**Background**

Contract spraying crews and mid-sized farms need to spread fertiliser, seed and slug pellets on ground too wet or steep for a tractor. We want a folding agricultural quadcopter with a 35 litre granule spreader, worked by two people from a pickup. We expect to sell 20,000 a year.

**Goals**

- Carry 25 kg of granules.
- Hover for 5 minutes with a full load on one battery.
- Reach 1.5 times the loaded weight in thrust for a few seconds, for gusts.
- Empty a full load within 2 minutes, over a band at least 5 m wide from 3 m up.
- Show the pilot the remaining load to within 1 kg.
- Fold and open by hand, without tools, with no more than 120 N on any handle.

**Constraints**

- Mass: 32 kg at most, with battery and empty spreader.
- Working span: inside a 3.5 m square, rotors turning.
- Folded length: 1.4 m at most over the arms and motors.
- Battery: the crews' existing pack of 14 cells, 52.2 V, 13 Ah, 200 A continuous, 5.8 kg. Its body is 260 x 125 x 224 mm, with a groove 27.4 mm wide and 6 mm deep up each 125 mm side and a latch ledge 212 mm up one of them. It is lowered in, and its keyed blade connector faces down from an overhang at the back.
- Liquid: a separate tank with its own pumps will replace the hopper. The aircraft must be able to spray from it, fed through two 8 mm hoses.
- Environment: corrosive fertiliser dust, mud, and daily washing. Electronics to IPX6K.
- Factory cost: 4,000 euros at most, without battery.
- Maker: a drone company with its own assembly, wiring and test lines. Its regular suppliers cover sheet metal, composites, machining, castings, forgings, extrusions, rubber, foam, all common plastics processes, printed prototypes and circuit boards.

## Design

**Lift, and what one battery allows**

I start with weight, because everything else follows from it. The limit is 32 kg empty, but my tally of pieces comes to about 35.8 kg, with 1.3 kg of wiring on top. I size for that: (37.1 + 25) x 9.81 / 4 = 152 N per rotor in a loaded hover.

Rotor diameter decides the flight time. With 1,372 mm rotors I expect about 30 A per arm, so 125 A with spreader and electronics, and 13 Ah / 125 A = 6.2 minutes. Power in hover goes roughly as one over the diameter. Rotors of 1.1 m would draw about 155 A, which leaves the battery flat at 5 minutes. Larger rotors need longer arms, and arm length goes straight into the folded length. At 1,372 mm the tips span 3,120 x 2,800 mm, and the closest discs, front to rear, clear each other by 58 mm in plan.

A hover takes about 8.5 N m at 1,500 rpm. I drive the blades directly from a 100 x 36 mm outrunner, which should carry 9.3 N m, and 18 N m at its peak. A smaller geared motor would add four gearboxes to seal against dust. At 2,000 rpm, my top loaded speed, thrust rises with speed squared to about 267 N and torque to 15 N m. Two 6002 bearings, 41 mm apart, carry the shaft.

**Four arms that must pass each other**

Folding the arms down is out: the front arms leave the body 339 mm above the ground, and they are 740 mm long. They have to fold sideways along the body. The pivots on one side are only about 490 mm apart lengthwise, so front and rear arms overlap when folded. At one height they would collide.

I therefore set the rear rotors 96 mm above the front ones and slope the side tubes by 11.7 degrees to suit. I also lean each hinge by 4.5 degrees, so that a folding front arm sinks about 57 mm at its rotor and a rear one rises about 48 mm. One arm root, turned over where needed, serves all four corners from one die.

At full thrust the arm sees 267 N x 0.684 m = 183 N m where the tube leaves its root. A 48 x 1.5 mm tube has a section modulus of 2,470 mm3, so it carries 74 MPa. 6061-T6 yields at about 240 MPa and bears some 95 MPa in fatigue, so that holds; the 25 mm cable hole lies where only a fifth of the bending is left. Carbon would save about 0.18 kg per arm, but the cost aim decides for aluminium tube, sawn and drilled in a jig.

The root's fork straddles a 48 mm post on the frame, with a 1 mm stainless shim at each end and 0.1 mm of play. The pin is 10 mm, in hardened 420 stainless, because most of the arm's bending moment passes through the hinge.

For the lock I weigh a screwed sleeve against a cam lever. The sleeve needs several turns on a large thread that fills with fertiliser. The lever pulls a rod with 5 mm of cam throw and stands 12 degrees past centre when shut. Its rod has M6 threads of 1.0 and 0.5 mm pitch, so one turn sets the lock by only 0.5 mm. I expect 100 N at the handle to give 1.4 kN. A TPU catch holds the lever shut, and a proximity sensor blocks take-off with an arm open. It doesn't see an arm that is shut but unlocked, so each lever needs a sensor too before release.

**Frame, legs and the pieces made in tens of thousands**

Two die-cast A380 end frames hold the hinges, and two 30 x 88 mm extrusions join them with sixteen M5 bolts. A stack of carbon plates would be lighter, but it needs separate hinge blocks and costs more. Casting puts posts, ribs and screw bosses in one piece; it asks for draft, and for milling only at hinges, locks and spigots. The inner walls run into the pivot posts at full width, since they carry bending from one arm to the other.

Each leg loop is one bent 24 x 1.5 mm tube. It lies on the ground near its front and rear ends but arches up beside the spreader disc. Its underside there is 72 mm up, and the disc's vanes end at 63 mm, so granules thrown sideways fly out beneath it.

Motor bases, bells and controller cases are die-cast too, with bearing and stator seats machined. Motor brackets are slices of one extrusion. Blades are moulded in PPS-GF40, which keeps its stiffness when wet, and swing on steel bushes so that they fold. Shells are ASA for sunlight, and most of the other loaded mouldings are glass-filled nylon.

**Getting granules past the drive**

25 kg in 35 litres is 714 kg/m3. I blow-mould the hopper in HDPE with a mean wall of 3 mm. Rotational moulding would also make it, but holds each piece in the tool far longer, which is expensive at 20,000 a year.

It stands on three 30 kg load cells. A level sensor would misread a sloping heap. At 1.76 g, a load of 25 kg and about 4 kg of hopper puts some 17 kg on each cell if shared evenly.

The disc is 312 mm across and turns at 1,000 rpm, so its rim runs at 16 m/s. A motor under the disc would hang about 13 mm above the mud, and one above it on the axis would take the room of the stirrer's gearhead. I put it 99 mm to the side and drive through acetal gears of 22, 44 and 22 teeth. Emptying in 2 minutes is 0.21 kg/s, which needs 0.21 x 105 x 0.156² = 0.54 N m. The stirrer adds up to 3 / 14 = 0.21 N m before losses, against a rated 1.3 N m.

The gate opens two windows of 1,780 mm2 together, so granules must fall at only 0.16 m/s. Its servo, geared 30 to 100, gives a peak of about 4.5 N m, or some 85 N at the windows' outer edge to shear a trapped granule. The disc's gears sit in their own gasketed room, with a lip seal above and a V-ring below.

The camera's tilt motor has 0.02 N m. A 45 g camera a few millimetres off balance needs about a tenth of that.

**Wires, hoses, building and service**

I buy motor cores, battery, radars, cameras, radio, gearhead, servo and load cells. Each arm tube carries an AWG10 power pair and a bus cable, with slack coiled inside for folding. The rear arms also carry an 8 mm hose to an 80 mm atomizer disc, so only the tank has to be swapped. Controller cases have a foam gasket squeezed from 1.5 to 1 mm and a potted cable port. The boards are to be lacquered against damp after soldering, with their sockets masked; the model doesn't say so yet.

The frame is bolted up first, then legs, load cells and power board. Arms arrive finished and are pinned on. Nose, hopper, tail cover, blades and battery follow. To remove the hopper, a user takes out the battery, which stands over the disc's rear edge, unplugs one connector, pulls two detent pins and lifts. The battery drops between two guides with 0.4 mm to spare on each side, and a sprung hook latches it.

**Check against the brief**

- Payload of 25 kg: to be tested. The load's centre lies 110 mm ahead of the rotors' middle, which moves the whole aircraft's centre forward by 25 x 110 / 62.1 = 44 mm if it balances there when empty. Each front rotor then gives about 162 N and needs 9.1 N m, over the continuous 8.5 of a motor with a 33 mm stack. So the motors have a 36 mm stack, wound for the same speed, at about 0.1 kg more each. It should carry 8.5 x 36 / 33 = 9.3 N m, which is so little to spare that the motors' heat must be tested in a loaded hover.
- Hopper of 35 litres: estimated at 36, to be tested by filling.
- Hover of 5 minutes: to be tested; the calculation gives 6.2 to a flat battery.
- Thrust of 1.5 times weight: 4 x 267 / 609 = 1.75 at the rotors, or 267 / 162 = 1.65 when the front pair sets the limit. It draws well over 200 A, so the battery's behaviour over those seconds is to be tested. Speed follows voltage, and below about 50 V the front pair falls short of 1.5; if the pack sags that far, the motors need a faster winding.
- Emptying in 2 minutes, the 5 m band and the 1 kg reading: to be tested.
- Folding without tools: met, with a lever on each arm; a front arm waits at 90 degrees while the rear one passes it.
- Handle force of 120 N: to be tested. The levers are set to 100 N at assembly, and the clips hold a folded arm with an estimated 115 N, which is far less when pulled at the motor.
- Mass of 32 kg: missed, at about 37.1 kg. Carbon arms would recover only 0.7 kg. I know no cure for the other 4.4 kg, as a carbon frame would cost more and save only part of it. So I ask the buyer: may it weigh 37.5 kg? That allows 0.4 kg for thicker walls at the pivot posts, lever sensors and seals.
- Span of 3.5 m: met, at 3.12 m.
- Folded length of 1.4 m: met, at 1.23 m over the pod guards. Where the blades rest in transport is still to be tried.
- Battery fit: not shown. As drawn it has 0.4 mm on each side and 0.2 mm beside the ribs in its grooves; the tolerances of pack, guides and frame must still be added up.
- Spraying from the tank: the fittings for both 8 mm hoses are there; flow and droplets are to be tested.
- IPX6K: to be tested, but first the tail cover, nose shells and drive cover need gaskets, and the openings at the arm joints, camera and cables need seals. Without them a jet can reach the power board, the cable board and the disc's motor.
- Fertiliser dust, mud and daily washing: open. The motor bases are bare A380 and need a coating, proved in wet fertiliser.
- Cost of 4,000 euros: not costed, which must be done before release. Aluminium arms, the shared root, the extrusions and the moulded blades serve it.

I accept some weak spots. The rear pivot posts reach an estimated 110 MPa at full thrust against a yield of about 160, a factor of only 1.45. A broken post drops the aircraft, so it needs a factor of 2, which is missed front and rear. The walls that run into the posts must be thickened until they bear no more than 80 MPa, at some cost in weight; how thick that makes them, and how the folding forks then clear them, has still to be worked out. The cam seat bears more than the lock's 1.4 kN from about 146 N pushed sideways at a rotor, so nobody should steer the aircraft by its motors. Crews will do it all the same, and a crushed seat can loosen an arm in flight, so the seat is moulded in a sliding grade of PEEK, which is stronger than nylon when wet and spares the lever's aluminium cam. Its back must be plasma-treated so that the glue holds, which has yet to be specified. Hard pushes at a motor, wear and lever force are still to be tested. Blade flutter is calculated to stay away up to 2,400 rpm and needs a spin test. At full speed each atomizer motor can sustain only 0.03 / (1,257 x 0.040²) = 0.015 kg/s, about 0.9 litres a minute; heavier spraying needs slower discs. The airframe has no stop button, so stopping the rotors relies on the remote. If its signal is lost after landing, the blades could go on turning beside the crew, so the flight controller is set to stop the motors by itself when it stands on the ground without a signal.

The model below doesn't have the thicker post walls, the lever sensors, the added gaskets and seals or the motor bases' coating yet. They hold up its release, as do the costing and the tests of the lock seats and of the motors' heat; the mass waits for the buyer's answer.

design.py (build123d, millimetres) builds the pieces and their assembly, and ends with product, the parts list, where each made piece names the folder of its shop programs. Its other words: bodies: what moves as one, the first standing still; joins: how the copies of a body hold; joints: a tree, each at 0 in the pose drawn; stops: copies that meet at the end of a range; couples: gears, screws, belts and cables; order: each copy with the way it comes from, and how far; show: about six seconds of the product at work; limbs: a latch, tab or flap that bends as part of its piece; yearly: how many are made in a year; spec: the ratings, loads, sizes and flows of such a product; drives: what moves each axis; tools: tool points with their payload; balances: it walks, flies, swims or balances; harnesses: wires and cables with their ends, holds and runs, cut to length. Part 1 of 5:

FILE: design.py
"""Folding agricultural quadcopter with a 35 litre granule spreader. The nose points to -y."""
import functools
import math

from build123d import *


# Rotors and arms. Arm 1 is front -x, 2 front +x, 3 rear +x, 4 rear -x.
FRONT_ROTOR, FRONT_SWEEP, FRONT_FOLD = (874, -714, 339), -29, 119.5
REAR_ROTOR, REAR_SWEEP, REAR_FOLD = (789, 714, 435), 40.5, 134.5
ROTOR_D = 1372
VOLTS, ARM_AMPS, PHASE_AMPS = 52.2, 29, 42  # 14 cells; one arm's supply and its motor at 148 N, 1490 rpm and 8.3 N m; a hover with a full hopper takes 152 N, 30 A and 43 A
ARM_PEAK_AMPS, PHASE_PEAK_AMPS = 77, 90  # for seconds, at 4000 W and 18 N m
ARM_RATED_AMPS = 50  # without a time limit: lift of 1.5 times the loaded weight
ARM = 740  # joint face to rotor axis
TUBE_D, TUBE_WALL, TUBE_START = 48, 1.5, 4

# Arm hinge and lock, from the middle of the joint face: x along the arm, y toward the pivot
HINGE_LEAN = 4.5  # a folding front arm sinks and a rear arm rises, so that they pass each other
PIVOT, PIVOT_D, BUSH_D, BUSH_L = (-34, 38), 10, 12, 12
LOCK_Y, LOCK_ANCHOR_X, LOCK_EAR_X, CAM_SEAT_X, LOCK_PIN_X = -43, 10, 20, 26, 41
LOCK_PIN_D, LOCK_PIN_L, LOCK_SLOT, SLOT_CUTTER_D = 10, 22, 7, 40
CAM_R, CAM_THROW, CAM_PAST = 8, 5, 12  # the shut cam stands 12 degrees past its centre
LEVER_OPEN, LINK_SWING = 62, 38  # where they free the arm
LEVER_END, REAR_LINK_END = 75, 65  # where the rod meets the end of its slit
LEVER_CATCH_X, LEVER_CATCH_W = 94.5, 9
ROOT_W, ROOT_H, ROOT_BOX, ROOT_L, SLEEVE_D, ROOT_SCREW_X = 60, 62, 34, 56, 55, 20
SOCKET_D = TUBE_D + 0.3  # bored, for a bond line on drawn tube
FRAME_H, FRAME_FLOOR, PIVOT_POST_D, LOCK_POST_D, POST_L, POST_SLOT, POST_FACE_D = 50, 3, 24, 22, 48, 8, 44
SHIM_T = 1
FORK_GAP = POST_L + 2 * SHIM_T + 0.1
PIN_GRIP = 61
DETECTOR = (-27, -26)

# Motor pod, from where the rotor axis meets the tube's axis
BRACKET_L, BRACKET_W, DECK_Z, DECK_T, PAD_Z = 66, 56, 31, 4, -32
POD_BOLT = (-24, 8)
MOTOR_SCREWS = [(x, y) for x in (-22, 22) for y in (-34, 34)]
AERIAL_SCREWS = [(-20, 0), (20, 0)]
BASE_D, BASE_Z, VENT_R = 104, 47, 43.5
STATOR_D, STATOR_BORE, STATOR_Z, STATOR_H, SLOTS = 100, 68, 56, 36, 24  # a stack of 33 would fall short of the front rotors' 9.1 N m
MOTOR_BEARING, MOTOR_BEARING_Z = (15, 32, 9), (42, 83)  # bearing 6002
CAN_D, CAN_BORE, CAN_Z = 109, 105, (56, 99)
HUB_Z, POST_Z, POST_R = (93.4, 110), 112, 42
WAVE_WASHER, MOTOR_SHIM = (15.2, 22, 0.25, 0.9), (15.1, 21, 0.5)  # the shim is picked from 0.1 to 1.0 to leave the washer its 0.9 and 35 N
COVER_D, COVER_Z, COVER_SCREW_R = 130, 110, 34
BLADE_EYE_D, BLADE_EYE_T, BLADE_BUSH_D, BLADE_WASHER_T, BLADE_SWING, BLADE_RANGE = 32, 9, 12, 1, 85, (-118, 138)
CLAMP_Z, CLAMP_T = POST_Z + BLADE_EYE_T + 2 * BLADE_WASHER_T, 7
# Blade sections: distance from the pivot, leading edge, chord, thickness, pitch, rise. Warm and moist, a blade is free of flutter to 2400 rpm
BLADE_ROWS = [(8, 12, 25, 4.8, 0, 0), (24, 14, 34, 5.8, 1, 0), (48, 20, 52, 6, 7, 0), (80, 30, 75, 6.2, 15, 0.5), (125, 36, 93, 6.2, 18, 2),
              (190, 35, 91, 6.2, 16, 4), (280, 31, 81, 6, 13, 6), (380, 26, 68, 5.8, 10.5, 9), (480, 21, 55, 5, 8.5, 12),
              (570, 15, 43, 4, 7, 15), (620, 9, 33, 3, 6.5, 17), (ROTOR_D / 2 - POST_R, 0, 19, 2, 6, 18)]
# Pod guard, its nose toward -y. A facet is a point, its turn from -y toward +x, and its rise; each stands on both sides.
GUARD_SIDES = [((0, -87, 0), 0), ((30, -87, 0), 62), ((62, 0, 0), 90), ((42, 66, 0), 113), ((0, 66, 0), 180)]
GUARD = [*[(at, turn, rise) for at, turn in GUARD_SIDES for rise in (2.5, -2.5)], ((0, 0, 55), 0, 90), ((0, 0, -53), 0, -90),
         ((0, -86, 20), 0, 38), ((0, -86, -25), 0, -45), ((30, -86, 22), 48, 28), ((30, -86, -24), 50, -32), ((0, 65, 44), 180, 35),
         ((61, 0, -38), 84, -40), ((61, 0, 42), 90, 22)]

# Speed controller under the tube
ESC_X, ESC_L, ESC_W, ESC_WALL = -130, 112, 54, 2.5
ESC_TOP, ESC_FLOOR, ESC_BOARD_Z, ESC_FIN_Z = -27.5, -48, -42, -54
ESC_LUG_X, ESC_LUG_Z, ESC_LUG_T = (-47, 47), -17, 4.2
ESC_BOARD, ESC_BOARD_SCREWS = (104, 43), [(-31, -17), (47.5, -17.3), (47.5, 17.3)]
ESC_PORT_X, ESC_PORT_D = -18, 25  # the cable's way up into the tube
PHASE_SOCKET, PHASE_PITCH = (15.5, 27), 9  # three 5.5 mm bullet contacts
PHASE_PADS, LEAD_PADS = [(46, k * PHASE_PITCH) for k in (-1, 0, 1)], [(ESC_PORT_X + 3.5, y) for y in (3.6, -3.6)]
PHASE_PAD_D, ESC_BUS_X = 4.7, ESC_PORT_X - 5.5
GASKET_T, GASKET_GAP = 1.5, 1  # closed-cell foam, free and squeezed
LENS_X, LENS_H, BOARD_T = -42, 7, 1.6

# Spray rod, down from the tube's axis
ADAPTER_THREAD, NUT_THREAD, FINE_PITCH, ADAPTER_BORE = 20, 30, 1.5, 15  # M20 x 1.5 and M30 x 1.5
ADAPTER_Z, NUT_D, NUT_Z = (-25, -96), 37, (-68, -104)
ROD_D, ROD_END, HOSE_EXIT_Z = 26, -197, -143
HEAD_D, HEAD_Z, FEED_X, BARB_Z = 52, (-200, -262), 33, -190
HEAD_SCREWS = [(0, -18), (0, 18)]
ATOMIZER_D, ATOMIZER_Z = 80, -285

# Side tubes, which rise toward the tail
BEAM_X, BEAM_W, BEAM_H, BEAM_L, BEAM_WALL, BEAM_FLANGE = 185, 30, 88, 442, 2, 4
BEAM_MID, BEAM_SLOPE = (-66, 386.1), 11.7
SPIGOT_W = BEAM_W - 2 * BEAM_WALL - 0.4  # enters the narrowest extrusion; the bolts draw its walls in
FRONT_SPIGOT, REAR_SPIGOT = (-287, -236), (155.5, 113.5)  # from root to tip, in y
FRONT_BOLT_Y, REAR_BOLT_Y, BEAM_BOLT_Z = (-270, -244), (139, 120), (10, 40)
CLIP_X, CLIP_Y, CLIP_BOLTS = 253.75, (-190, 48), [(-19, -16), (19, -16)]
RIVET_HOLE, RIVET_HEAD, SPACER = 7, (10, 1), (5.3, 8, 16)  # blind rivet nut M5; spacer M5 x 16
GUIDE_Y, GUIDE_BOLT_Z = 94, (393, 447)
BATTERY, BATTERY_Y, BATTERY_Z = (260, 125, 224), 134.5, 298

# Landing gear: corners of the bent tube, seen from the side (y, z)
LEG_D, LEG_WALL, LEG_R, LEG_LEAN, TRACK = 24, 1.5, 50, 5.7, 410
LEG_PATH = [(-351, 304), (-384, 125), (-332, 12), (-215, 12), (-135, 84), (115, 84), (200, 12), (364, 12), (235, 396)]
LEG_SOCKET, LEG_FLANGE_T = {"front": 72, "rear": 46}, 6
LEG_SCREWS = [(-32, -14), (-32, 14), (9, -24), (9, 24)]
FOOT_L, FOOT_D, FOOT_RIB_D = 52, 33, 39

# Nose
SHELL_WALL, NOSE_SEAM, NOSE_STEP, NOSE_DRAW = 2.5, 282, (166, -411, 381), 12
NOSE_MAIN = [((74, -503, 354), 10, 0), ((178, -485, 282), 55, 2), ((189, -420, 282), 90, 1.5), ((0, -502, 356), 0, 73),
             ((187, -311, 392), 80, 38), ((0, -309, 363), 180, 14)]
NOSE_SNOUT = [((0, -531, 372), 0, -10), ((0, -531, 372), 0, 28), ((0, -516, 400), 0, 71), ((0, -400, 441), 0, 90),
              ((73, -458, 398), 63, 29), ((61, -380, 441), 90, 37), ((68, -518, 330), 48, -4), ((0, -340, 430), 180, 40),
              ((110, -400, 340), 90, 3), ((0, -327, 400), 180, 14)]
CHIN_RIM = [((74, -503, 282), 10, -42), ((178, -485, 282), 55, -42), ((189, -420, 282), 90, -42), ((0, -450, 262), 0, -90),
            ((0, NOSE_STEP[1], 282), 180, -2)]
CHIN_FLOOR = 226
CHIN_BELLY = [((0, -466, 262), 0, -14), ((157, -400, 312), 90, -1.5), ((150, -452, 250), 45, -10), ((0, -400, CHIN_FLOOR), 0, -90),
              ((0, -308, 312), 180, -2)]
CHIN_KEEL = [((0, -515, 282), 0, -36), ((66, -515, 282), 48, -36), ((62, -420, CHIN_FLOOR), 90, -40), ((0, -420, 213), 0, -90),
             ((0, -372, CHIN_FLOOR), 180, -40), ((100, -420, 262), 90, -2), ((0, -350, 262), 180, -2)]
CHIN_TOP, CHIN_SCREWS = 303, [(-100, -352), (100, -352), (-58, -326), (58, -326)]
NOSE_SCREW_Y, NOSE_SCREW_Z = (-424, -458), 291
RADAR_Y, RADAR_D, RADAR_Z, PEDESTAL_D = -478, 70, (448, 540), 75
LAMP_X, LAMP_SIZE = 156, (35, 16, 70)
VISION, WINDOW_D = (55, 336), 15
VENT, VENT_SIZE, VENT_TURN = NOSE_SNOUT[4], (50, 27), 35
CAMERA, CAMERA_TILT = (0, -503, 229), (-30, 90)
NOTCH_W, NOTCH_Z = 50, 300

# Inside the nose and the tail
SHELF_T, SHELF_W, SHELF_Y, SHELF_FOOT, SHELF_LIP = 2.5, 112, (-490, -316), 262, (-480, -382, 17)
SHELF_SCREWS = [(x, y) for x in (-40, 40) for y in (-362, -324)]
PEDESTAL_FEET, RADAR_SCREWS = [(-43, 9), (43, 9), (0, 44)], [(-22, 0), (22, 0), (0, -22)]
FRONT_TIE, REAR_TIE, TIE_H, LOOM_D = (134, -344), (166, 243), 26, 12  # posts for cable clips
PORT_LINER, EDGE_TRIM, FRONT_RIM = (14, 15, 12), (68, 5.6, 6), (92, -373.9, 3.3)  # bore, diameter, length; length, width, height; x, y, thickness
FRONT_CELL_LEAD, LEAD_LINER = (15, 323), (8, 9, 7)  # x, z; bore, diameter, length
RADIO_Y, RADIO, RADIO_SCREWS = -385, (60, 56, 18), [(-20, -33), (20, 33)]
VISION_SCREWS, GIMBAL_SCREWS = [(-25, VISION[1]), (25, VISION[1])], [(-13, 272), (13, 272)]  # x, z
TRAY_Y, TRAY_Z, TRAY = -410, 238, (264, 80, 14)
TRAY_LUGS = [(x, y) for x in (-139, 139) for y in (-33, 33)]
TRAY_SCREWS = TRAY_LUGS + [(x, y) for x in (-82, 82) for y in (-28, 28)]
CABLE_BOARD, CABLE_BOARD_Z = (256, 72), 8
CABLE_BOARD_SCREWS = [(x, 0) for x in (-122, -44, 44, 122)]
AVIONICS, AVIONICS_Z, AVIONICS_BOARD = (72, 104), 24, (65, 97)
GEL_MOUNT = (10, 10, 4)  # diameter, height, depth of its threads; four carry the avionics at about 12 Hz, half the rotors' rate
AVIONICS_SCREWS = [(x, y) for x in (-28, 28) for y in (-44, 44)]
POWER_BOARD = [(42, 208, 3), (48, 230, 6), (96, 232, 8), (124, 270, 6), (112, 298, 6)]
POWER_BOARD_Z, POWER_BOARD_SCREWS = 423, [(x, y) for x in (-1, 1) for x, y in ((28 * x, 236), (108 * x, 290))]
BATTERY_SOCKET, BATTERY_SOCKET_Y = (72, 18), 219
BLADE_PADS, BLADE_PAD_D = [(side * x, BATTERY_SOCKET_Y) for x in range(8, 34, 5) for side in (-1, 1)], 3  # six pins to a pole
SOCKET_SCREWS, SOCKET_EAR_T, SOCKET_SEAL_T = [(-52, 216), (52, 216)], 4, 1.5
TAIL_TOP, TAIL_SCREWS = 477, [(-70, 216), (70, 216), (-138, 280), (138, 280)]
RTK, RTK_D, RTK_Z = (156, 240), 36, (519, 543)
REAR_RADAR, REAR_RADAR_Y = (96, 64, 36), 258
REAR_RADAR_SCREWS, RADOME_SCREWS, RADAR_LEAD_HOLE = [(-38, 270), (38, 270)], [(-88, 278), (88, 278)], (79, 225)
HOSE_UNION, PAYLOAD_CLIP, PAYLOAD_NOTCH_X, CELL_LEAD_Y = (95, 219.5), (-108, -328), -117, -4

# Hopper
HOPPER_WALL, HOPPER_BLEND, OUTLET_Y, OUTLET_D, OUTLET_Z, FUNNEL_FLOOR, MOUTH_Z = 3, 3, -66, 116, 136, 154, 546
PEG, PEG_FLANGE, PEG_STUD, PEG_PIN_D, PEG_PIN_Z = (12, 7, 11), (18, 2), 14, 5, -5  # cone: root, tip, length
LOAD_CELL, LOAD_CELL_SCREWS, FRONT_CELL_Y, SIDE_CELL_Y = (70, 20, 14), [(-28, 0), (28, 0)], -276, 58
HOPPER_TOP = [((0, -324, 480), 0, 0), ((202, -244, 480), 28, 0), ((202, -100, 480), 90, 0), ((202, 26, 480), 135, 0), ((0, 57, 480), 180, 0),
              ((0, -100, 524), 0, 90), ((202, -100, 503), 90, 45), ((202, -244, 503), 28, 45), ((0, -324, 503), 0, 45), ((0, -300, 419), 0, -90)]
HOPPER_WAIST = [((0, -292, 380), 0, 0), ((154, -100, 380), 90, 0), ((0, 52, 380), 180, 0), ((0, -280, 330), 0, -90), ((0, 0, 495), 0, 90),
                ((154, -259, 380), 28, 0)]
HOPPER_FUNNEL = [((0, -262, 280), 0, 0), ((147, -100, 280), 90, 0), ((0, 40, 280), 180, 0), ((0, -200, 198), 0, -55), ((70, -66, 157), 90, -46),
                 ((0, 4, 157), 180, -38), ((0, -66, FUNNEL_FLOOR), 0, -90), ((0, 0, 380), 0, 90), ((147, -5, 280), 135, 0), ((147, -240, 280), 45, 0),
                 ((53, -13, 157), 135, -44)]
MOUTH = [(44, -297, 30), (165, -232, 24), (165, 21, 24)]
COLLAR_SCREWS = [(s * x, y) for s in (1, -1) for x, y in ((30, -287), (155, -215), (155, 0))]
PORT, PORT_D, PORT_CAP_D, PORT_SCREWS = HOPPER_FUNNEL[3], 70, 96, [(-42, 0), (42, 0), (0, -42), (0, 42)]
LID_Z, LID_HINGE, LID_LUG_X, LATCH_PIN = (548.5, 561), (31, 549), 120, (-307, 543)
LID_OPEN, LATCH_OPEN, LATCH_END = 176, 80, 110

# Spreader, about its own axis
DECK, THROAT_TOP, THROAT_PAD_R, LOCK_Z, NECK_SCREWS = (99, 102), 150.8, 64, 144, (0, 120, 240)
GEAR_CASE_D, GUARD_D, GEAR_CASE_Z = 166, 200, 78
DRIVE_BOX, DRIVE_BOX_X = (72, 104), -104
MOTOR_PILOT = (13, 96.5)  # diameter and end
GATE_WINDOW, GATE_SWING = (24, 52, 48), 54  # inner and outer radius and angle
MODULE, SHAFT_TEETH, IDLER_TEETH, GATE_TEETH, SERVO_TEETH = 1.5, 22, 44, 100, 30
MOTOR_ANGLE, SERVO_ANGLE, GEAR_Z, GEAR_WEB, GATE_Z = 166, 194.4, (84, 92), 3, (95.8, 98.8)
SPREADER_BEARING, SPREADER_BEARING_Z, IDLER_BEARING_Z = (8, 16, 5), (78, 93.5), 85.5  # sealed stainless bearing 688
SPREADER_DISC_D, SPREADER_DISC_Z, SPREADER_SHAFT_Z, SHAFT_FLAT = 312, 57, (60.5, 112.5), 3
GEAR_LID_Z, LID_HUB_Z, TOWER_BORE, TOWER_TOP = (93, 95.6), 100.8, 37.4, 138
GEARHEAD_D, GEARHEAD_Z, GEARHEAD_RATIO, STIRRER_Z = 36, (103, 135), 14, (132, 182)
LIP_SEAL, V_RING_Z, TOWER_RING, DOWEL = (8, 16, 5), 71.5, (35, 1.5), (8, 14)
RING_LEAD_IN = (1.2, 18, 0.4)  # length, angle and edge radius at the tower's mouth, to ISO 3601-2

# Mouldings
WALL_ROOT, RIB_ROOT = 1.2, 0.6  # inside radii where walls meet, and at ribs and bosses
PINION_SPRUE_R, SPRUE_WELL = 10, (26, 0.5)  # the pinion's sprue mark runs in a well of the gear lid


# ---------------------------------------------------------------- Features
CUT, KEEP = Mode.SUBTRACT, Mode.INTERSECT
O = [(0, 0)]
UP, DOWN = (0, 0, 1), (0, 0, -1)
PITCH = {3: 0.5, 4: 0.7, 5: 0.8, 6: 1.0, 8: 1.25, ADAPTER_THREAD: FINE_PITCH}
ALONG_X = Plane.YZ  # sketch in y and z, depth along x
ALONG_Y = Plane.ZX  # sketch in z and x, depth along y


def polar(r, angle, about=(0, 0)):
    return about[0] + r * math.cos(math.radians(angle)), about[1] + r * math.sin(math.radians(angle))


def slope(angle):
    return math.tan(math.radians(angle))


def both_sides(half):
    """A list of points with its mirror image in x, as one loop."""
    return [*half, *[(-p[0], *p[1:]) for p in reversed(half) if p[0]]]


def moved_by(points, at):
    return [(x + at[0], y + at[1]) for x, y in points]


def corner(before, at, after):
    """Start, middle and end of the arc that rounds a corner (x, y, radius)."""
    p, r = Vector(*at[:2]), at[2] if len(at) > 2 else 0
    if not r:
        return [p]
    u, v = (Vector(*before[:2]) - p).normalized(), (Vector(*after[:2]) - p).normalized()
    half = math.acos(u.dot(v)) / 2
    return [p + u * (r / math.tan(half)), p + (u + v).normalized() * (r / math.sin(half) - r), p + v * (r / math.tan(half))]


def outline(points):
    """A sketch through corners (x, y) or (x, y, radius)."""
    if sum(a[0] * b[1] - a[1] * b[0] for a, b in zip(points, [*points[1:], points[0]])) < 0:
        points = points[::-1]
    corners = [corner(points[k - 1], p, points[(k + 1) % len(points)]) for k, p in enumerate(points)]
    edges = []
    for here, ahead in zip(corners, corners[1:] + corners[:1]):
        if len(here) == 3:
            edges.append(Edge.make_three_point_arc(*here))
        if (ahead[0] - here[-1]).length > 1e-6:
            edges.append(Edge.make_line(here[-1], ahead[0]))
    return Face(Wire(edges))


def rect(w, h, r=0, at=(0, 0)):
    return outline([(at[0] + i * w / 2, at[1] + j * h / 2, r) for i, j in ((-1, -1), (1, -1), (1, 1), (-1, 1))])


def hexagon(across_flats):
    return outline([polar(across_flats / math.sqrt(3), a) for a in range(0, 360, 60)])


def rib_section(thick, z0, z1, draft, radius):
    """A rib across its length, with rounded roots on a foot that is sunk in the floor."""
    half, foot = thick / 2, thick / 2 + radius
    return outline(both_sides([(foot, z0 - 0.5), (foot, z0), (half, z0, radius), (half - (z1 - z0) * slope(draft), z1)]))


def prism(sketch, z0, z1, draft=0, on=Plane.XY):
    """A sketch drawn from z0 to z1, narrowing on the way by the draft."""
    way = Vector(0, 0, abs(z1 - z0))
    solid = Solid.extrude_taper(sketch, way, draft) if draft else Solid.extrude(sketch, way)
    return (solid if z1 > z0 else solid.mirror(Plane.XY)).moved(on.location * Pos(0, 0, z0))


def pad(sketch, z0, z1, draft=0, on=Plane.XY, mode=Mode.ADD):
    add(prism(sketch, z0, z1, draft, on), mode=mode)


def pocket(sketch, z0, z1, draft=0, on=Plane.XY):
    pad(sketch, z0, z1, draft, on, CUT)


def bosses(places, d, z0, z1, draft=0, on=Plane.XY, mode=Mode.ADD):
    """Round bosses, d across at z0."""
    h = abs(z1 - z0)
    one = Solid.make_cone(d / 2, d / 2 - h * slope(draft), h) if draft else Solid.make_cylinder(d / 2, h)
    add([one.moved(on.location * Pos(x, y, z0) * Rot(180 * (z1 < z0), 0, 0)) for x, y in places], mode=mode)


def holes(places, d, z0, z1, draft=0, on=Plane.XY):
    bosses(places, d, z0, z1, draft, on, CUT)


def turned(profile, on=Plane.XY, mode=Mode.ADD):
    """A profile of (r, z) or (r, z, radius), revolved about z."""
    add(Solid.revolve(outline(profile).moved(Plane.XZ.location), 360, Axis.Z).moved(on.location), mode=mode)


def round_roots(part, z, radius=WALL_ROOT, on=Plane.XY):
    """Rounds the sharp inside corners in which walls stand on that level."""
    def is_root(edge, floor):
        wall, = (face for face in part.faces() if face != floor and edge in face.edges())
        up = floor.normal_at()
        return (wall.center() - edge @ 0).dot(up) > 0 and wall.normal_at(edge @ 0.5).get_angle(up) > 45

    floors = [face for face in part.faces().filter_by(on) if abs(on.to_local_coords(face.center()).Z - z) < 0.001]
    fillet([edge for floor in floors for edge in floor.edges() if is_root(edge, floor)], radius)


def chamfered_pin(d, z0, z1, chamfer_size=0.5):
    r, c = d / 2, chamfer_size
    return [(0, z1), (r - c, z1), (r, z1 - c), (r, z0 + c), (r - c, z0), (0, z0)]


def facet_plane(facet, side=1):
    (x, y, z), turn, rise = facet
    level, up = polar(1, rise)
    back, out = polar(level, turn)
    return Plane((side * x, y, z), x_dir=(*polar(1, side * turn), 0), z_dir=(side * out, -back, up))


def facetted(facets, blend, inset=0.0):
    """A block cut by its facets on both sides, with blended edges; with an inset, the room inside it."""
    block = Solid.make_box(1600, 1600, 1600, Plane((-800, -800, -600)))
    for facet in facets:
        for side in (1, -1) if facet[1] % 180 else (1,):
            block = block.split(facet_plane(facet, side).offset(-blend), Keep.BOTTOM).solid()
    return block.offset_3d([], blend - inset, kind=Kind.ARC)


def two_way(sketch, z0, parting, z1, draft, on=Plane.XY, mode=Mode.ADD):
    """A sketch drawn to both sides of a parting."""
    add(prism(sketch, parting, z0, draft, on) + prism(sketch, parting, z1, draft, on), mode=mode)


def drilling(at, along, d, depth, how="plain", blind=False, pitch=None):
    """A hole from its mouth: plain, tapped or reamed to d."""
    return {"at": Vector(at), "along": Vector(along).normalized(), "d": d, "depth": depth, "how": how, "blind": blind, "pitch": pitch or PITCH.get(d)}


def drill(drillings):
    for hole in drillings:
        r, depth = hole["d"] / 2, hole["depth"]
        profile = [(0, -1), (r, -1), (r, depth)]
        if hole["blind"] and hole["how"] == "tapped":
            r, depth = r - PITCH[hole["d"]] / 2, depth + 3 * PITCH[hole["d"]]
            profile += [(r, hole["depth"]), (r, depth)]
        turned([*profile, (0, depth + 0.6 * r * hole["blind"])], Plane(hole["at"], z_dir=hole["along"]), CUT)


# ---------------------------------------------------------------- Arm, hinge and lock
TUBE_L = ARM + BRACKET_L / 2 - TUBE_START


def tube_holes(side):
    up = Vector(0, *polar(1, 90 - side * HINGE_LEAN))
    return [*[drilling(Vector(ROOT_SCREW_X, 0, 0) + up * s * TUBE_D / 2, up * -s, 5.2, 3) for s in (1, -1)],
            drilling((ARM + POD_BOLT[0], TUBE_D / 2, POD_BOLT[1]), (0, -1, 0), 5.2, TUBE_D),
            drilling((ARM + ESC_X + ESC_PORT_X, 0, -TUBE_D / 2), UP, ESC_PORT_D, 8), drilling((ARM, 0, -TUBE_D / 2), UP, 24, 8)]


def arm_tube(side):
    with BuildPart() as part:
        with BuildSketch(ALONG_X.offset(TUBE_START)):
            Circle(TUBE_D / 2)
            Circle(TUBE_D / 2 - TUBE_WALL, mode=CUT)
        extrude(amount=TUBE_L)
        drill(tube_holes(side))
    return part.part


def make_left_arm_tube():
    return arm_tube(1)


def make_right_arm_tube():
    return arm_tube(-1)


CAM_CENTRE = polar(CAM_THROW, 180 + CAM_PAST)
FORK_PLAN = [(30, 25), (0, 50.6), (-46, 49.6, 11), (-46, 26, 11), (-14, -27, 6), (0, -27.5), (3, -20), (3, 25)]
ROD_SLOT, EAR_STOCK, SEAT_PEGS = 7.4, 0.4, [(-40, -7.7), (-40, 7.7)]
EAR_FORK = [(-49, 11.5, 2), (-49, ROD_SLOT / 2, 1), (-38, ROD_SLOT / 2, 3), (-38, -ROD_SLOT / 2, 3), (-49, -ROD_SLOT / 2, 1), (-49, -11.5, 2)]
EAR_FACE_Y = -ROOT_W / 2 - 0.3
ROOT_HOLES = [drilling((*PIVOT, ROOT_H / 2), DOWN, PIVOT_D, ROOT_H, "reamed"),
              *[drilling((ROOT_SCREW_X, 0, s * ROOT_H / 2), (0, 0, -s), 5, 9, "tapped") for s in (1, -1)]]


@functools.cache
def root_casting():
    with BuildPart() as part:
        for side in (1, -1):
            two_way(rect(140, 7, at=(0, side * (ROOT_H - 7) / 2)), -50, 0, 32, 0.9, ALONG_X)
        pad(outline(FORK_PLAN), -40, 40, mode=KEEP)
        pad(rect(ROOT_W, ROOT_H, 2.5), 0, ROOT_BOX, 0.9, ALONG_X)
        bosses(O, SLEEVE_D, ROOT_BOX, ROOT_L, 1.2, ALONG_X)
        pad(outline([(-28, 13), *EAR_FORK, (-28, -13)]), LOCK_EAR_X - EAR_STOCK, CAM_SEAT_X, 2, ALONG_X)
        holes(SEAT_PEGS, 3.4, CAM_SEAT_X, CAM_SEAT_X - 3, 5, ALONG_X)
        for i in (1, -1):
            for j in (1, -1):
                pocket(outline([(i * 27, j * 28, 2), (i * 27, j * 12.5, 1.8), (i * 11.5, j * 28, 1.8)]), ROOT_BOX, 3, 1.6, ALONG_X)
        turned([(0, -0.01), (22, -0.01), (21, 1), (21.2, TUBE_START), (22.9, TUBE_START), (23.8, ROOT_L - 1.2), (24.7, ROOT_L), (0, ROOT_L)], ALONG_X, CUT)
    return part.part


def make_arm_root():
    with BuildPart() as part:
        add(root_casting())
        holes(O, SOCKET_D, ROOT_L, TUBE_START, on=ALONG_X)
        pocket(rect(140, FORK_GAP), 0, -50, on=ALONG_X)
        pocket(rect(20, 30, at=(EAR_FACE_Y - 10, 0)), LOCK_EAR_X, LOCK_EAR_X - 1, on=ALONG_X)  # the stop face, bare of paint
        drill(ROOT_HOLES)
    return part.part


def make_cam_seat():
    """The cam slides on this saddle, whose outer lip keeps the link in"""
    centre = (LOCK_PIN_X + CAM_CENTRE[0] - 0.02, LOCK_Y + CAM_CENTRE[1] + 5)
    with BuildPart() as part:
        pad(outline([(-34, 11.5, 1), *EAR_FORK, (-34, -11.5, 1)]), CAM_SEAT_X, CAM_SEAT_X + 3, 2, ALONG_X)
        pocket(rect(2 * CAM_R, 2 * CAM_R + 10, CAM_R, centre), -14, 14)
        bosses(SEAT_PEGS, 3.2, CAM_SEAT_X, CAM_SEAT_X - 2.6, 5, ALONG_X)
    return part.part


SHIM_PLAN = [(-0.1, 49, 1), (-45.5, 49, 10.5), (-45.5, 26, 10.5), (-13.5, -26, 5), (-0.1, -26, 1)]


def make_hinge_shim():
    with BuildPart() as part:
        pad(outline(SHIM_PLAN), 0, SHIM_T)
        holes([PIVOT], PIVOT_D + 0.2, 0, SHIM_T)
    return part.part


# Hardened: 265 MPa in bending at full thrust, 184 N m on the hinge
PIN_R = PIVOT_D / 2 - 0.02
HINGE_PIN = [(0, 3.5), (7, 3.5), (8, 2.5), (8, 0), (PIN_R, 0), (PIN_R, 0.4 - PIN_GRIP), (PIN_R - 0.3, -PIN_GRIP)]
PIN_SOCKET = (5, 3.5, 0.7)  # across flats, mouth and floor
HINGE_THREAD, HINGE_PIN_TIP = 8, -PIN_GRIP - 13


def make_hinge_pin():
    with BuildPart() as part:
        turned([*HINGE_PIN, (HINGE_THREAD / 2, -PIN_GRIP), (HINGE_THREAD / 2, HINGE_PIN_TIP), (0, HINGE_PIN_TIP)])
        pocket(hexagon(PIN_SOCKET[0]), *PIN_SOCKET[1:])
    return part.part


LOCK_PIN = chamfered_pin(LOCK_PIN_D - 0.08, -LOCK_PIN_L / 2, LOCK_PIN_L / 2)
# M6 in the anchor pin and M6 x 0.5 in the lever pin: a turn of the rod sets the lock by 0.5, from 0.5 slacker to 1.25 tighter, until the lever
# shuts with 100 N and pulls 1.4 kN. The slot in the ear then holds its hexagon against turning
ROD_THREADS, ROD_HEX = {"anchor": (1, 8.5, 20), "lever": (0.5, 29, 44)}, (7, 21.5, 25.5)  # pitch or across flats, from, to
ROD_BLANK_D = (5.35, 5.68)  # before the threads are rolled


def lock_pin_holes(end):
    return [drilling((LOCK_PIN_D / 2, 0, 0), (-1, 0, 0), 6, LOCK_PIN_D, "tapped", pitch=ROD_THREADS[end][0])]


def lock_pin(end):
    with BuildPart() as part:
        turned(LOCK_PIN)
        drill(lock_pin_holes(end))
    return part.part


def make_anchor_pin():
    return lock_pin("anchor")


def make_lever_pin():
    return lock_pin("lever")


def make_lock_rod():
    with BuildPart() as part:
        pad(hexagon(ROD_HEX[0]), *ROD_HEX[1:])
        for d, (_, start, end) in zip(ROD_BLANK_D, ROD_THREADS.values()):
            bosses(O, d, start, ROD_HEX[1])
            bosses(O, 6, start, end)
    return part.part


LEVER_STOP = -LOCK_Y - TUBE_D / 2 - 0.08  # with its coat, the heel lies on the arm tube
LEVER_SLOT = polar(SLOT_CUTTER_D / 2, 180 + LEVER_OPEN / 2)


@functools.cache
def lever_casting():
    half = LOCK_PIN_L / 2
    with BuildPart() as part:
        two_way(outline([(5, -5), (14, -2, 10), (26, 5, 10), (60, 5, 10), (69, 1, 1.5), (70.5, 4.5, 1.5), (61, 9.5, 10), (36, 9.5, 1.5), (35.5, LEVER_STOP, 1),
                         (32, LEVER_STOP, 1), (31.5, 10, 1.5), (24, 10.5, 10), (12, 4, 4), (5, 5)]), -half, 0, half, 1.5)
        pad(rect(16, 3.8, 1, (40, 7.25)), half - 1, 38, 1.2)  # thumb tab
        for end in (half, -half):
            bosses([(0, 0), CAM_CENTRE], 2 * CAM_R + 0.18, 0, end, 1.5)
        for end in (half, -half):
            holes(O, LOCK_PIN_D - 0.3, end, 0, 2.5)
    return part.part


def make_lock_lever():
    with BuildPart() as part:
        add(lever_casting())
        holes(O, LOCK_PIN_D, -LOCK_PIN_L, LOCK_PIN_L)
        holes([LEVER_SLOT], SLOT_CUTTER_D, -LOCK_SLOT / 2, LOCK_SLOT / 2)
    return part.part


def make_lever_catch():
    """The shut lever snaps between two barbed fingers, which hold it with about 50 N even if the cam has gone slack"""
    half, face = LOCK_PIN_L / 2 + 0.15, LOCK_Y + 5
    finger = [(-20, half), (face, half), (face - 1.2, half - 1.2), (face - 4.2, half + 0.6), (face - 4.2, half + 2.6), (-18, half + 3.6)]
    with BuildPart() as part:
        for end in (-LEVER_CATCH_W, LEVER_CATCH_W):
            bosses(O, TUBE_D + 5, 0, end, 1, ALONG_X)
        two_way(rect(20, 34, at=(-26, 0)), -LEVER_CATCH_W, 0, LEVER_CATCH_W, 1, ALONG_X, KEEP)
        for side in (1, -1):
            two_way(outline([(y, side * z) for y, z in finger]), -LEVER_CATCH_W / 2, 0, LEVER_CATCH_W / 2, 1, ALONG_X)
        for end in (-LEVER_CATCH_W, LEVER_CATCH_W):
            holes(O, TUBE_D + 0.22, end, 0, 0.6, ALONG_X)
    return part.part


# ---------------------------------------------------------------- Motor pod
BRACKET_SECTION = both_sides([(40, DECK_Z, 1), (40, DECK_Z - DECK_T, 1), (BRACKET_W / 2, DECK_Z - DECK_T, 1), (BRACKET_W / 2, -11, 20), (14, -25, 3), (14, PAD_Z, 1)])
BRACKET_VOIDS = [[(s * 25, 27.5, 1.5), (s * 25, 12.5, 1.5), (s * 11, 27.5, 1.5)] for s in (1, -1)]
BRACKET_HOLES = [*[drilling((x, y, DECK_Z), DOWN, 5.5, DECK_T + 1) for x, y in MOTOR_SCREWS],
                 drilling((POD_BOLT[0], BRACKET_W / 2, POD_BOLT[1]), (0, -1, 0), 5.2, BRACKET_W),
                 drilling((8, BRACKET_W / 2, -1), (0, -1, 0), 20, BRACKET_W),
                 drilling((0, 0, PAD_Z), UP, ADAPTER_THREAD, 12, "tapped"),
                 *[drilling((x, y, PAD_Z), UP, 4, 9, "tapped") for x, y in AERIAL_SCREWS]]


def make_motor_bracket():
    with BuildPart() as part:
        with BuildSketch(ALONG_X):
            add(outline(BRACKET_SECTION))
            Circle(SOCKET_D / 2, mode=CUT)
            add([outline(void) for void in BRACKET_VOIDS], mode=CUT)
        extrude(amount=BRACKET_L / 2, both=True)
        drill(BRACKET_HOLES)
    return part.part


STATOR_TOP, MOTOR_SEAT_D = STATOR_Z + STATOR_H, MOTOR_BEARING[1] - 0.02  # N7
BASE_HOLES = [drilling((x, y, DECK_Z), UP, 5, BASE_Z - DECK_Z, "tapped") for x, y in MOTOR_SCREWS]


@functools.cache
def motor_base_casting():
    low, high = MOTOR_BEARING_Z[0] + MOTOR_BEARING[2], MOTOR_BEARING_Z[1]
    with BuildPart() as part:
        turned([(15.7, MOTOR_BEARING_Z[0]), (19.2, MOTOR_BEARING_Z[0]), (19.5, BASE_Z, 1), (BASE_D / 2, BASE_Z), (BASE_D / 2 - 0.2, BASE_Z + 3.5), (36.2, BASE_Z + 3.5),
                (36, STATOR_Z), (34.8, STATOR_Z), (34.3, STATOR_TOP - 1), (33.3, STATOR_TOP), (32, STATOR_TOP), (30.9, BASE_Z + 3, 1), (20, BASE_Z + 3, 1),
                (18.9, STATOR_TOP), (15.7, STATOR_TOP), (15.2, high), (14.4, high), (13.8, 67), (14.4, low), (15.2, low)])
        for angle in range(0, 360, 60):
            pad(Rot(0, 0, angle) * rect(15.5, 3.8, at=(25.5, 0)), BASE_Z + 2, STATOR_TOP - 8, 1.7)
        bosses(MOTOR_SCREWS, 11, BASE_Z, DECK_Z, 1.5)
        holes(MOTOR_SCREWS, 3.8, DECK_Z, DECK_Z + 12, 2.7)
        holes(MOTOR_SCREWS, 6, BASE_Z + 3.5, BASE_Z - 3, 4)
        holes([polar(VENT_R, s * a) for a in (28, 90, 152) for s in (1, -1)], 13, BASE_Z + 3.5, BASE_Z, 5)
        holes(both_sides([(VENT_R, 0)]), 14.2, BASE_Z + 3.5, BASE_Z, 4)  # the leads pass the outer one
    return part.part


def make_motor_base():
    with BuildPart() as part:
        add(motor_base_casting())
        turned([(STATOR_BORE / 2, STATOR_Z), (40, STATOR_Z), (40, STATOR_TOP), (STATOR_BORE / 2, STATOR_TOP)], mode=CUT)
        for z in MOTOR_BEARING_Z:
            holes(O, MOTOR_SEAT_D, z, z + MOTOR_BEARING[2])
        drill(BASE_HOLES)
    return part.part


POSTS = [(POST_R, 0), (-POST_R, 0)]
COVER_SCREWS = [polar(COVER_SCREW_R, a) for a in (60, 120, 240, 300)]
SPIGOT_D, SPIGOT_Z = CAN_BORE - 0.06, CAN_Z[1] - 4  # bonded into the can
BELL_HOLES = [*[drilling((x, y, POST_Z), DOWN, 8, POST_Z - CAN_Z[1], "tapped") for x, y in POSTS],
              *[drilling((x, y, COVER_Z - 2), DOWN, 3, COVER_Z - 2 - CAN_Z[1], "tapped") for x, y in COVER_SCREWS]]


@functools.cache
def bell_casting():
    z = CAN_Z[1]
    with BuildPart() as part:
        turned([(49.5, z), (49.8, SPIGOT_Z), (52, SPIGOT_Z), (52.9, SPIGOT_Z + 0.9), (53.1, z), (CAN_D / 2, z), (CAN_D / 2 - 0.2, z + 4, 1), (49.8, z + 4, 1)])
        turned([(0, HUB_Z[0] - 0.4), (10, HUB_Z[0] - 0.4), (10.3, z), (13.5, z), (13, HUB_Z[1], 1), (0, HUB_Z[1])])
        for angle in range(30, 180, 30):
            pad(Rot(0, 0, angle) * rect(102, 4.5), z, z + 3.5, 4)
        pad(rect(2 * POST_R, 7), z, z + 7, 3)
        bosses(POSTS, 20.6, z, POST_Z, 1.5)
        bosses(COVER_SCREWS, 7.6, z, COVER_Z - 2, 2)
        holes(POSTS, 6.4, POST_Z, z, 2.7)
        for end in (HUB_Z[0] - 0.4, HUB_Z[1]):
            holes(O, 13.4 + 2 * abs(end - z) * slope(3), end, z, 3)
    return part.part


def make_motor_bell():
    with BuildPart() as part:
        add(bell_casting())
        turned([(SPIGOT_D / 2, SPIGOT_Z), (56, SPIGOT_Z), (56, CAN_Z[1]), (SPIGOT_D / 2, CAN_Z[1])], mode=CUT)
        holes(O, 30, HUB_Z[0], HUB_Z[0] - 1)
        holes(O, MOTOR_BEARING[0], *HUB_Z)
        drill(BELL_HOLES)
    return part.part


def make_rotor_can():
    with BuildPart() as part:
        with BuildSketch(Plane.XY.offset(CAN_Z[0])):
            Circle(CAN_D / 2)
            Circle(CAN_BORE / 2, mode=CUT)
        extrude(amount=CAN_Z[1] - CAN_Z[0])
        chamfer(part.edges().group_by(Axis.Z)[-1], 0.4)
    return part.part


SHAFT_R, SHAFT_END = MOTOR_BEARING[0] / 2, MOTOR_BEARING_Z[0] - 4
MOTOR_SHAFT = [(SHAFT_R - 0.6, SHAFT_END), (SHAFT_R, SHAFT_END + 0.6), (SHAFT_R, HUB_Z[0]), (SHAFT_R + 0.02, HUB_Z[0] + 1), (SHAFT_R + 0.02, HUB_Z[1]),
               (9.5, HUB_Z[1]), (9.5, HUB_Z[1] + 2.5)]
CLIP_GROOVE = (14.3, 1.1)  # DIN 471 15 x 1


def make_motor_shaft():
    with BuildPart() as part:
        turned([(0, SHAFT_END), *MOTOR_SHAFT, (0, MOTOR_SHAFT[-1][1])])
        with BuildSketch(Plane.XY.offset(MOTOR_BEARING_Z[0])):
            Circle(10)
            Circle(CLIP_GROOVE[0] / 2, mode=CUT)
        extrude(amount=-CLIP_GROOVE[1], mode=CUT)
    return part.part


def make_motor_cover():
    r = COVER_D / 2
    with BuildPart() as part:
        turned([(23, COVER_Z), (39, COVER_Z, 10), (r - 0.2, COVER_Z - 6, 2), (r, COVER_Z - 10), (r - 2, COVER_Z - 10), (r - 2.1, COVER_Z - 7.6),
                (38.8, COVER_Z - 2), (22.9, COVER_Z - 2)], Plane.XY.rotated((0, 0, 90)))
        holes(POSTS, 24, COVER_Z + 1, COVER_Z - 8, 2)
        holes(COVER_SCREWS, 3.4, COVER_Z, COVER_Z - 3)
    return part.part


def blade_section(row, hand):
    """Back, camber line and face of an aerofoil with small lands at both edges. It is thickest at a fifth of its chord, which keeps its mass forward."""
    x, lead, chord, thick, pitch, rise = row
    camber = 0.045 * chord * min(x / 125, 1) * bool(pitch)

    def point(u, side):
        half = 0.5 + (thick / 2 - 0.5) * 3.5 * u ** 0.5 * (1 - u) ** 2
        y = lead - u * chord
        return Vector(x, hand * y, rise + y * slope(pitch) + 4 * camber * u * (1 - u) + side * half)

    steps = [0, 0.025, 0.08, 0.18, 0.32, 0.5, 0.73, 1]
    return [Edge.make_spline([point(u, side) for u in steps], parameters=list(range(len(steps)))) for side in (1, 0, -1)]


def blade(hand):
    half = BLADE_EYE_T / 2
    with BuildPart() as part:
        sections = []
        for row in BLADE_ROWS:
            back, _, face = blade_section(row, hand)
            sections.append(Face(Wire([back, Edge.make_line(back @ 1, face @ 1), face, Edge.make_line(face @ 0, back @ 0)])))
        loft(sections)
        for end in (half, -half):
            bosses(O, BLADE_EYE_D, 0, end, 2)
        for end in (half, -half):
            holes(O, BLADE_BUSH_D + 0.3, end, 0, 0.6)
            holes([polar(11, a) for a in range(0, 360, 40)], 5.4, end, end / 4, 2)
    return part.part


def make_blade_ccw():
    return blade(1)


def make_blade_cw():
    return blade(-1)


def make_blade_clamp():
    with BuildPart() as part:
        pad(outline(both_sides([(8, -17, 20), (54, -11, 10.5), (54, 11, 10.5), (8, 17, 20)])), 0, CLAMP_T, 5)
        turned([(0, 1), (11, 1), (11, CLAMP_T), (15, CLAMP_T), (14.4, 17, 2), (0, 17)])
        turned([(0, 0), (12, 0), (11.2, 14, 1), (0, 14)], mode=CUT)
        for side in (1, -1):
            pocket(rect(16, 17, 3, (side * 24, 0)), 0, 3.5, 5)
        holes(POSTS, 9.1, CLAMP_T, 0, 3.6)
    return part.part


GUARD_FLOOR, GUARD_BOTTOM = -44, -53
KEY_WAYS = [(x, y - math.copysign(1, y)) for x, y in MOTOR_SCREWS]  # to the motor screws
GUARD_ROOM = [(51, -12, 10), (51, 12, 10), (42, 29.6, 6), (-42, 29.6, 4), (-42, -29.6, 4), (42, -29.6, 6)]


def make_pod_guard():
    with BuildPart() as part:
        add(Rot(0, 0, 90) * facetted(GUARD, 5))
        holes(O, BASE_D + 2, 56, 19, 1.2)
        pocket(outline(GUARD_ROOM), 19, GUARD_FLOOR, 1.5)
        pocket(rect(56, 32, 15), -54, GUARD_FLOOR, 2)
        for at in KEY_WAYS:
            pocket(rect(11.4, 14, 5, at), 19, GUARD_BOTTOM - 1, 0.7)
        pocket(rect(30, 4.4, at=(-62, 0)), 56, 23, 1)  # the slit lets the guard spring off the tube
        pocket(rect(51, 50, 3, (0, -35)), -70, -38, 1, ALONG_X)
        holes(O, TUBE_D + 1, -70, -40, 1, ALONG_X)
        for side in (1, -1):
            holes([POD_BOLT[::-1]], 13, side * 62, side * 28, 1, ALONG_Y)
    return part.part


# ---------------------------------------------------------------- Speed controller
LUG_FACE = ESC_W / 2 - (ESC_LUG_Z - ESC_TOP) * slope(1.5)

CASE_HOLES = [*[drilling((x, s * LUG_FACE, ESC_LUG_Z), (0, -s, 0), 3, 6, "tapped") for x in ESC_LUG_X for s in (1, -1)],
              *[drilling((x, y, ESC_BOARD_Z), DOWN, 3, 6, "tapped", blind=True) for x, y in ESC_BOARD_SCREWS]]
HEAT_PAD, HEAT_LAND_Z = (20, 0, 44, 43), ESC_BOARD_Z - 3  # x, y, length and width of the land under the power stage
POWER_PARTS_H, ESC_LID_Z = 2.3, ESC_TOP + GASKET_GAP


def phase_section(grow=0):
    """The socket wedges into a notch in the end of the case, flush with its rim."""
    half = PHASE_SOCKET[1] / 2 + grow
    return outline(both_sides([(half, ESC_BOARD_Z + BOARD_T - grow), (half + 0.7, ESC_TOP)]))


def phase_notch():
    return prism(phase_section(0.1), ESC_L / 2 - 4, ESC_L / 2 + 4, on=ALONG_X)


@functools.cache
def esc_case_casting():
    with BuildPart() as part:
        pad(rect(ESC_L, ESC_W, 4), ESC_TOP, ESC_FLOOR, 1.5)
        pocket(rect(ESC_L - 2 * ESC_WALL, ESC_W - 2 * ESC_WALL, 2.5), ESC_TOP, ESC_FLOOR + ESC_WALL, 2.5)
        fillet(part.faces().filter_by(Axis.Z).sort_by(Axis.Z)[1].edges(), 0.8)
        pad(rect(*HEAT_PAD[2:], 2, HEAT_PAD[:2]), ESC_FLOOR + 1, HEAT_LAND_Z, 6)
        for x in range(-19, 54, 7):
            pad(rect(2.4, 48, 1, (x, 0)), ESC_FLOOR, ESC_FIN_Z, 3.5)
        bosses(ESC_BOARD_SCREWS, 7, ESC_FLOOR + 1, ESC_BOARD_Z, 5)
        bosses(ESC_BOARD_SCREWS, 7, ESC_FLOOR, ESC_FLOOR - 5, 3.5)
        for x in ESC_LUG_X:
            for side in (1, -1):
                pad(rect(9, ESC_LUG_T, 0.8, (x, side * (ESC_W - ESC_LUG_T) / 2)), ESC_TOP, ESC_LUG_Z + 5, 1.5)
                pad(rect(15, 4.2, at=(x + math.copysign(0.3, x), side * (ESC_W / 2 - 3.3))), ESC_FLOOR + 1, ESC_TOP, 1.5)
        holes([(LENS_X, 0)], 14, ESC_FLOOR + ESC_WALL, ESC_FLOOR, 6)
        add(phase_notch(), mode=CUT)
    return part.part


def make_esc_case():
    with BuildPart() as part:
        add(esc_case_casting())
        drill(CASE_HOLES)
    return part.part


def lug_notches(z0, z1):
    for x in ESC_LUG_X:
        for side in (1, -1):
            pocket(rect(9.1, 2 * ESC_LUG_T + 0.1, at=(x, side * ESC_W / 2)), z0, z1)


def make_esc_gasket():
    with BuildPart() as part:
        pad(rect(ESC_L, ESC_W - 0.4, 4), 0, GASKET_T)
        lug_notches(0, GASKET_T)
        pocket(rect(ESC_L - 7, ESC_W - 15, 2), 0, GASKET_T)
    return part.part


PORT_TOP, PORT_BORE = -19, ESC_PORT_D - 3.2


def make_esc_lid():
    with BuildPart() as part:
        pad(rect(ESC_L, ESC_W - 0.4, 4), ESC_LID_Z, ESC_LID_Z + 2, 2)
        for x in (-ESC_L / 2 + 2, 10, ESC_L / 2 - 2):
            pad(rect(2, 38, at=(x, 0)), ESC_LID_Z + 2, -16, 1)
        round_roots(part, ESC_LID_Z + 2, RIB_ROOT)
        holes(O, TUBE_D, -ESC_L, ESC_L, on=ALONG_X)
        bosses([(ESC_PORT_X, 0)], ESC_PORT_D - 0.1, ESC_LID_Z + 2, PORT_TOP, 1)
        holes([(ESC_PORT_X, 0)], PORT_BORE, PORT_TOP, ESC_LID_Z, 1)
        lug_notches(ESC_LID_Z, ESC_LID_Z + 2)
    return part.part


def make_port_seal():
    """Potting, poured round the leads in the lid's port"""
    with BuildPart() as part:
        bosses([(ESC_PORT_X, 0)], PORT_BORE - 0.15, ESC_LID_Z + 3, ESC_LID_Z, 1)
        pocket(rect(9.4, 12.6, 4.6, (LEAD_PADS[0][0], 0)), ESC_LID_Z, PORT_TOP)
        holes([(ESC_BUS_X, 0)], 5, ESC_LID_Z, PORT_TOP)
    return part.part


SADDLE_WALL, SADDLE_HEM, SADDLE_END_LEAN = 2, -31, 3
SADDLE_VENTS = [(-8, x) for x in range(8, 40, 7)]


def saddle_section(grow):
    """The room under the saddle, grown by that much."""
    side = lambda z: LUG_FACE + (ESC_LUG_Z - z) * slope(1.5) + grow
    top = TUBE_D / 2 + grow
    return outline(both_sides([(side(SADDLE_HEM), SADDLE_HEM), (side(top), top, 22 + grow)]))


def between_saddle_ends():
    return prism(rect(ESC_L + 2, 80), SADDLE_HEM, 30, SADDLE_END_LEAN)


def make_esc_saddle():
    with BuildPart() as part:
        pad(saddle_section(SADDLE_WALL), -ESC_L, ESC_L, on=ALONG_X)
        pocket(saddle_section(0), -ESC_L, ESC_L, on=ALONG_X)
        add(between_saddle_ends(), mode=KEEP)
        for vent in SADDLE_VENTS:
            pocket(rect(14, 3.4, 1.6, vent), -ESC_W, ESC_W, on=ALONG_Y)
        holes([(ESC_LUG_Z, x) for x in ESC_LUG_X], 3.4, -ESC_W, ESC_W, on=ALONG_Y)
    return part.part


def make_arm_lens():
    with BuildPart() as part:
        pad(rect(18, 44, 5, (-2, 0)), 0, -LENS_H, 12)
        fillet(part.edges().group_by(Axis.Z)[0], 2)
        pocket(rect(14.4, 40.4, 3.2, (-2, 0)), 0, 1.8 - LENS_H, 12)
        round_roots(part, 1.8 - LENS_H, RIB_ROOT)
    return part.part


def bare_board(shape, screws, pads=(), pad_d=0):
    with BuildPart() as part:
        pad(outline(shape), 0, BOARD_T)
        holes(screws, 3.2, 0, BOARD_T)
        if pads:
            holes(pads, pad_d, 0, BOARD_T)
    return part.part


def board_shape(size):
    return both_sides([(size[0] / 2, -size[1] / 2, 2), (size[0] / 2, size[1] / 2, 2)])


def make_esc_board():
    return bare_board(board_shape(ESC_BOARD), ESC_BOARD_SCREWS + LEAD_PADS, PHASE_PADS, PHASE_PAD_D)


# ---------------------------------------------------------------- Spray rod and atomizer
ADAPTER_WASHER = (20.2, 28, 2)  # DIN 988, over the run-out of the thread
ADAPTER_SHOULDER = PAD_Z - ADAPTER_WASHER[2]
ADAPTER_TOP = [(9, ADAPTER_Z[0]), (10, ADAPTER_Z[0] - 1), (10, ADAPTER_SHOULDER), (13.5, ADAPTER_SHOULDER), (13.5, -68), (15, -69.5)]
ADAPTER_HOLES = [drilling((-13.5, 0, -61), (1, 0, 0), 4, 7)]  # for a pin spanner
ADAPTER_FOOT = [(15, -84.5), (13.5, -86), (13.5, ADAPTER_Z[1] + 0.5), (13, ADAPTER_Z[1])]


def make_rod_adapter():
    with BuildPart() as part:
        turned([(0, ADAPTER_Z[0]), *ADAPTER_TOP, *ADAPTER_FOOT, (0, ADAPTER_Z[1])])
        holes(O, ADAPTER_BORE, *ADAPTER_Z)
        drill(ADAPTER_HOLES)
    return part.part


NUT_CORE_R = (NUT_THREAD - FINE_PITCH) / 2
NUT_BORE = [(NUT_THREAD / 2, NUT_Z[0]), (NUT_THREAD / 2, -88), (NUT_CORE_R, -88), (NUT_CORE_R, ADAPTER_Z[1] - 3), (13.1, ADAPTER_Z[1] - 3), (13.1, NUT_Z[1])]


def make_rod_nut():
    r = NUT_D / 2
    with BuildPart() as part:
        turned([*NUT_BORE, (r, NUT_Z[1]), (r, NUT_Z[0] - 2), (r - 2, NUT_Z[0])])
    return part.part


def rod_d(z):
    return ROD_D - 2 * (ADAPTER_Z[1] - z) * slope(0.6)


def make_spray_rod():
    with BuildPart() as part:
        bosses(O, ROD_D, ADAPTER_Z[1], ROD_END, 0.6)
        bosses(O, 28, ADAPTER_Z[1], ADAPTER_Z[1] - 3, 1)
        pocket(rect(2, 10, at=(-14.6, 0)), ADAPTER_Z[1] - 3, ADAPTER_Z[1], 1)  # a flat keeps the gate mark off the nut
        holes(O, ROD_D - 4.6, ADAPTER_Z[1], ROD_END, 0.6)
        pocket(rect(11, 50, 5, (0, HOSE_EXIT_Z)), 14, 4, 2, ALONG_X)
    return part.part


def make_atomizer_head():
    top, rim = HEAD_Z
    r, socket = HEAD_D / 2, ROD_END + 16
    with BuildPart() as part:
        turned([(0, rim), (r, rim), (r - 1, top - 8, 4), (r - 4.5, top, 2), (14.9, top), (14.6, socket), (0, socket)])
        pad(rect(10, 3.4, at=(r + 1, 0)), rim, top - 6, 0.6)
        bosses([(FEED_X, 0)], 10.4, rim, top - 2, 0.6)
        bosses([(FEED_X, 0)], 6.4, top - 2, BARB_Z, 1)  # takes the 8 x 5.5 hose
        turned([(0, rim), (r - 2.5, rim), (r - 3.5, top - 8, 2), (r - 5.4, top - 2.5), (0, top - 2.5)], mode=CUT)
        holes(O, rod_d(socket) + 0.15, socket, ROD_END, 0.6)
        holes(O, 19, ROD_END, top - 2.5, 1)
        holes([(FEED_X, 0)], 5.4, rim, BARB_Z, 0.6)
        holes(HEAD_SCREWS, 3.4, top, top - 3)
    return part.part


def make_feed_cover():
    """Catches the liquid under the feed pipe and lets it fall round the hub of the disc."""
    rim, r = HEAD_Z[1], HEAD_D / 2
    trough = prism(rect(24, 6.4, 3, (FEED_X - 8.8, 0)), rim, rim - 13, 2)
    with BuildPart() as part:
        bosses(O, HEAD_D, rim, rim - 17, 24)
        pad(rect(26, 10.4, 5, (FEED_X - 7.8, 0)), rim, rim - 15, 2)
        holes(O, HEAD_D - 4.6, rim, rim - 15, 24)
        round_roots(part, rim - 15)
        add(trough.fillet(WALL_ROOT, trough.edges().group_by(Axis.Z)[0]), mode=CUT)
        holes(O, r - 6, rim - 14, rim - 18)
    return part.part


def d_shape(d, flat):
    """A round with one flat, that far from its centre."""
    return (Face(Wire.make_circle(d / 2)) & rect(d + 2, d + 2, at=(flat - d / 2 - 1, 0))).face()


def make_atomizer_disc():
    z, r = ATOMIZER_Z, ATOMIZER_D / 2
    with BuildPart() as part:
        turned([(0, z + 5), (4.8, z + 5), (5, z + 2, 1), (r - 0.05, z + 2), (r, z), (0, z)])
        turned([(16, z), (14.6, z - 8), (13.2, z - 8), (13, z)])
        round_roots(part, z, RIB_ROOT)
        for angle in range(0, 360, 15):
            pad(Rot(0, 0, angle) * rect(12, 1.4, at=(r - 7, 0)), z + 2, z + 4)
        pocket(d_shape(6.05, 2.52), z + 5, z + 2)
        holes(O, 3.4, z, z + 2)
    return part.part


# ---------------------------------------------------------------- Frame
ARMS, FRONT_ARMS, REAR_ARMS = (1, 2, 3, 4), (1, 2), (3, 4)
SIDE = {1: -1, 2: 1, 3: 1, 4: -1}
HAND = {1: -1, 2: 1, 3: -1, 4: 1}  # the side of each arm on which its pivot stands
PIVOT_RISE = round(PIVOT[1] * slope(HINGE_LEAN))
FRONT_Z, REAR_Z = FRONT_ROTOR[2] - PIVOT_RISE - FRAME_H / 2, REAR_ROTOR[2] + PIVOT_RISE - FRAME_H / 2  # undersides of the end frames
SIDES = (-1, 1)
BEAM = Plane((0, *BEAM_MID), x_dir=(1, 0, 0), z_dir=(0, *polar(1, 90 + BEAM_SLOPE)))  # y along the side tubes
BEAMS = [Pos(side * BEAM_X, 0, 0) * BEAM.location for side in SIDES]
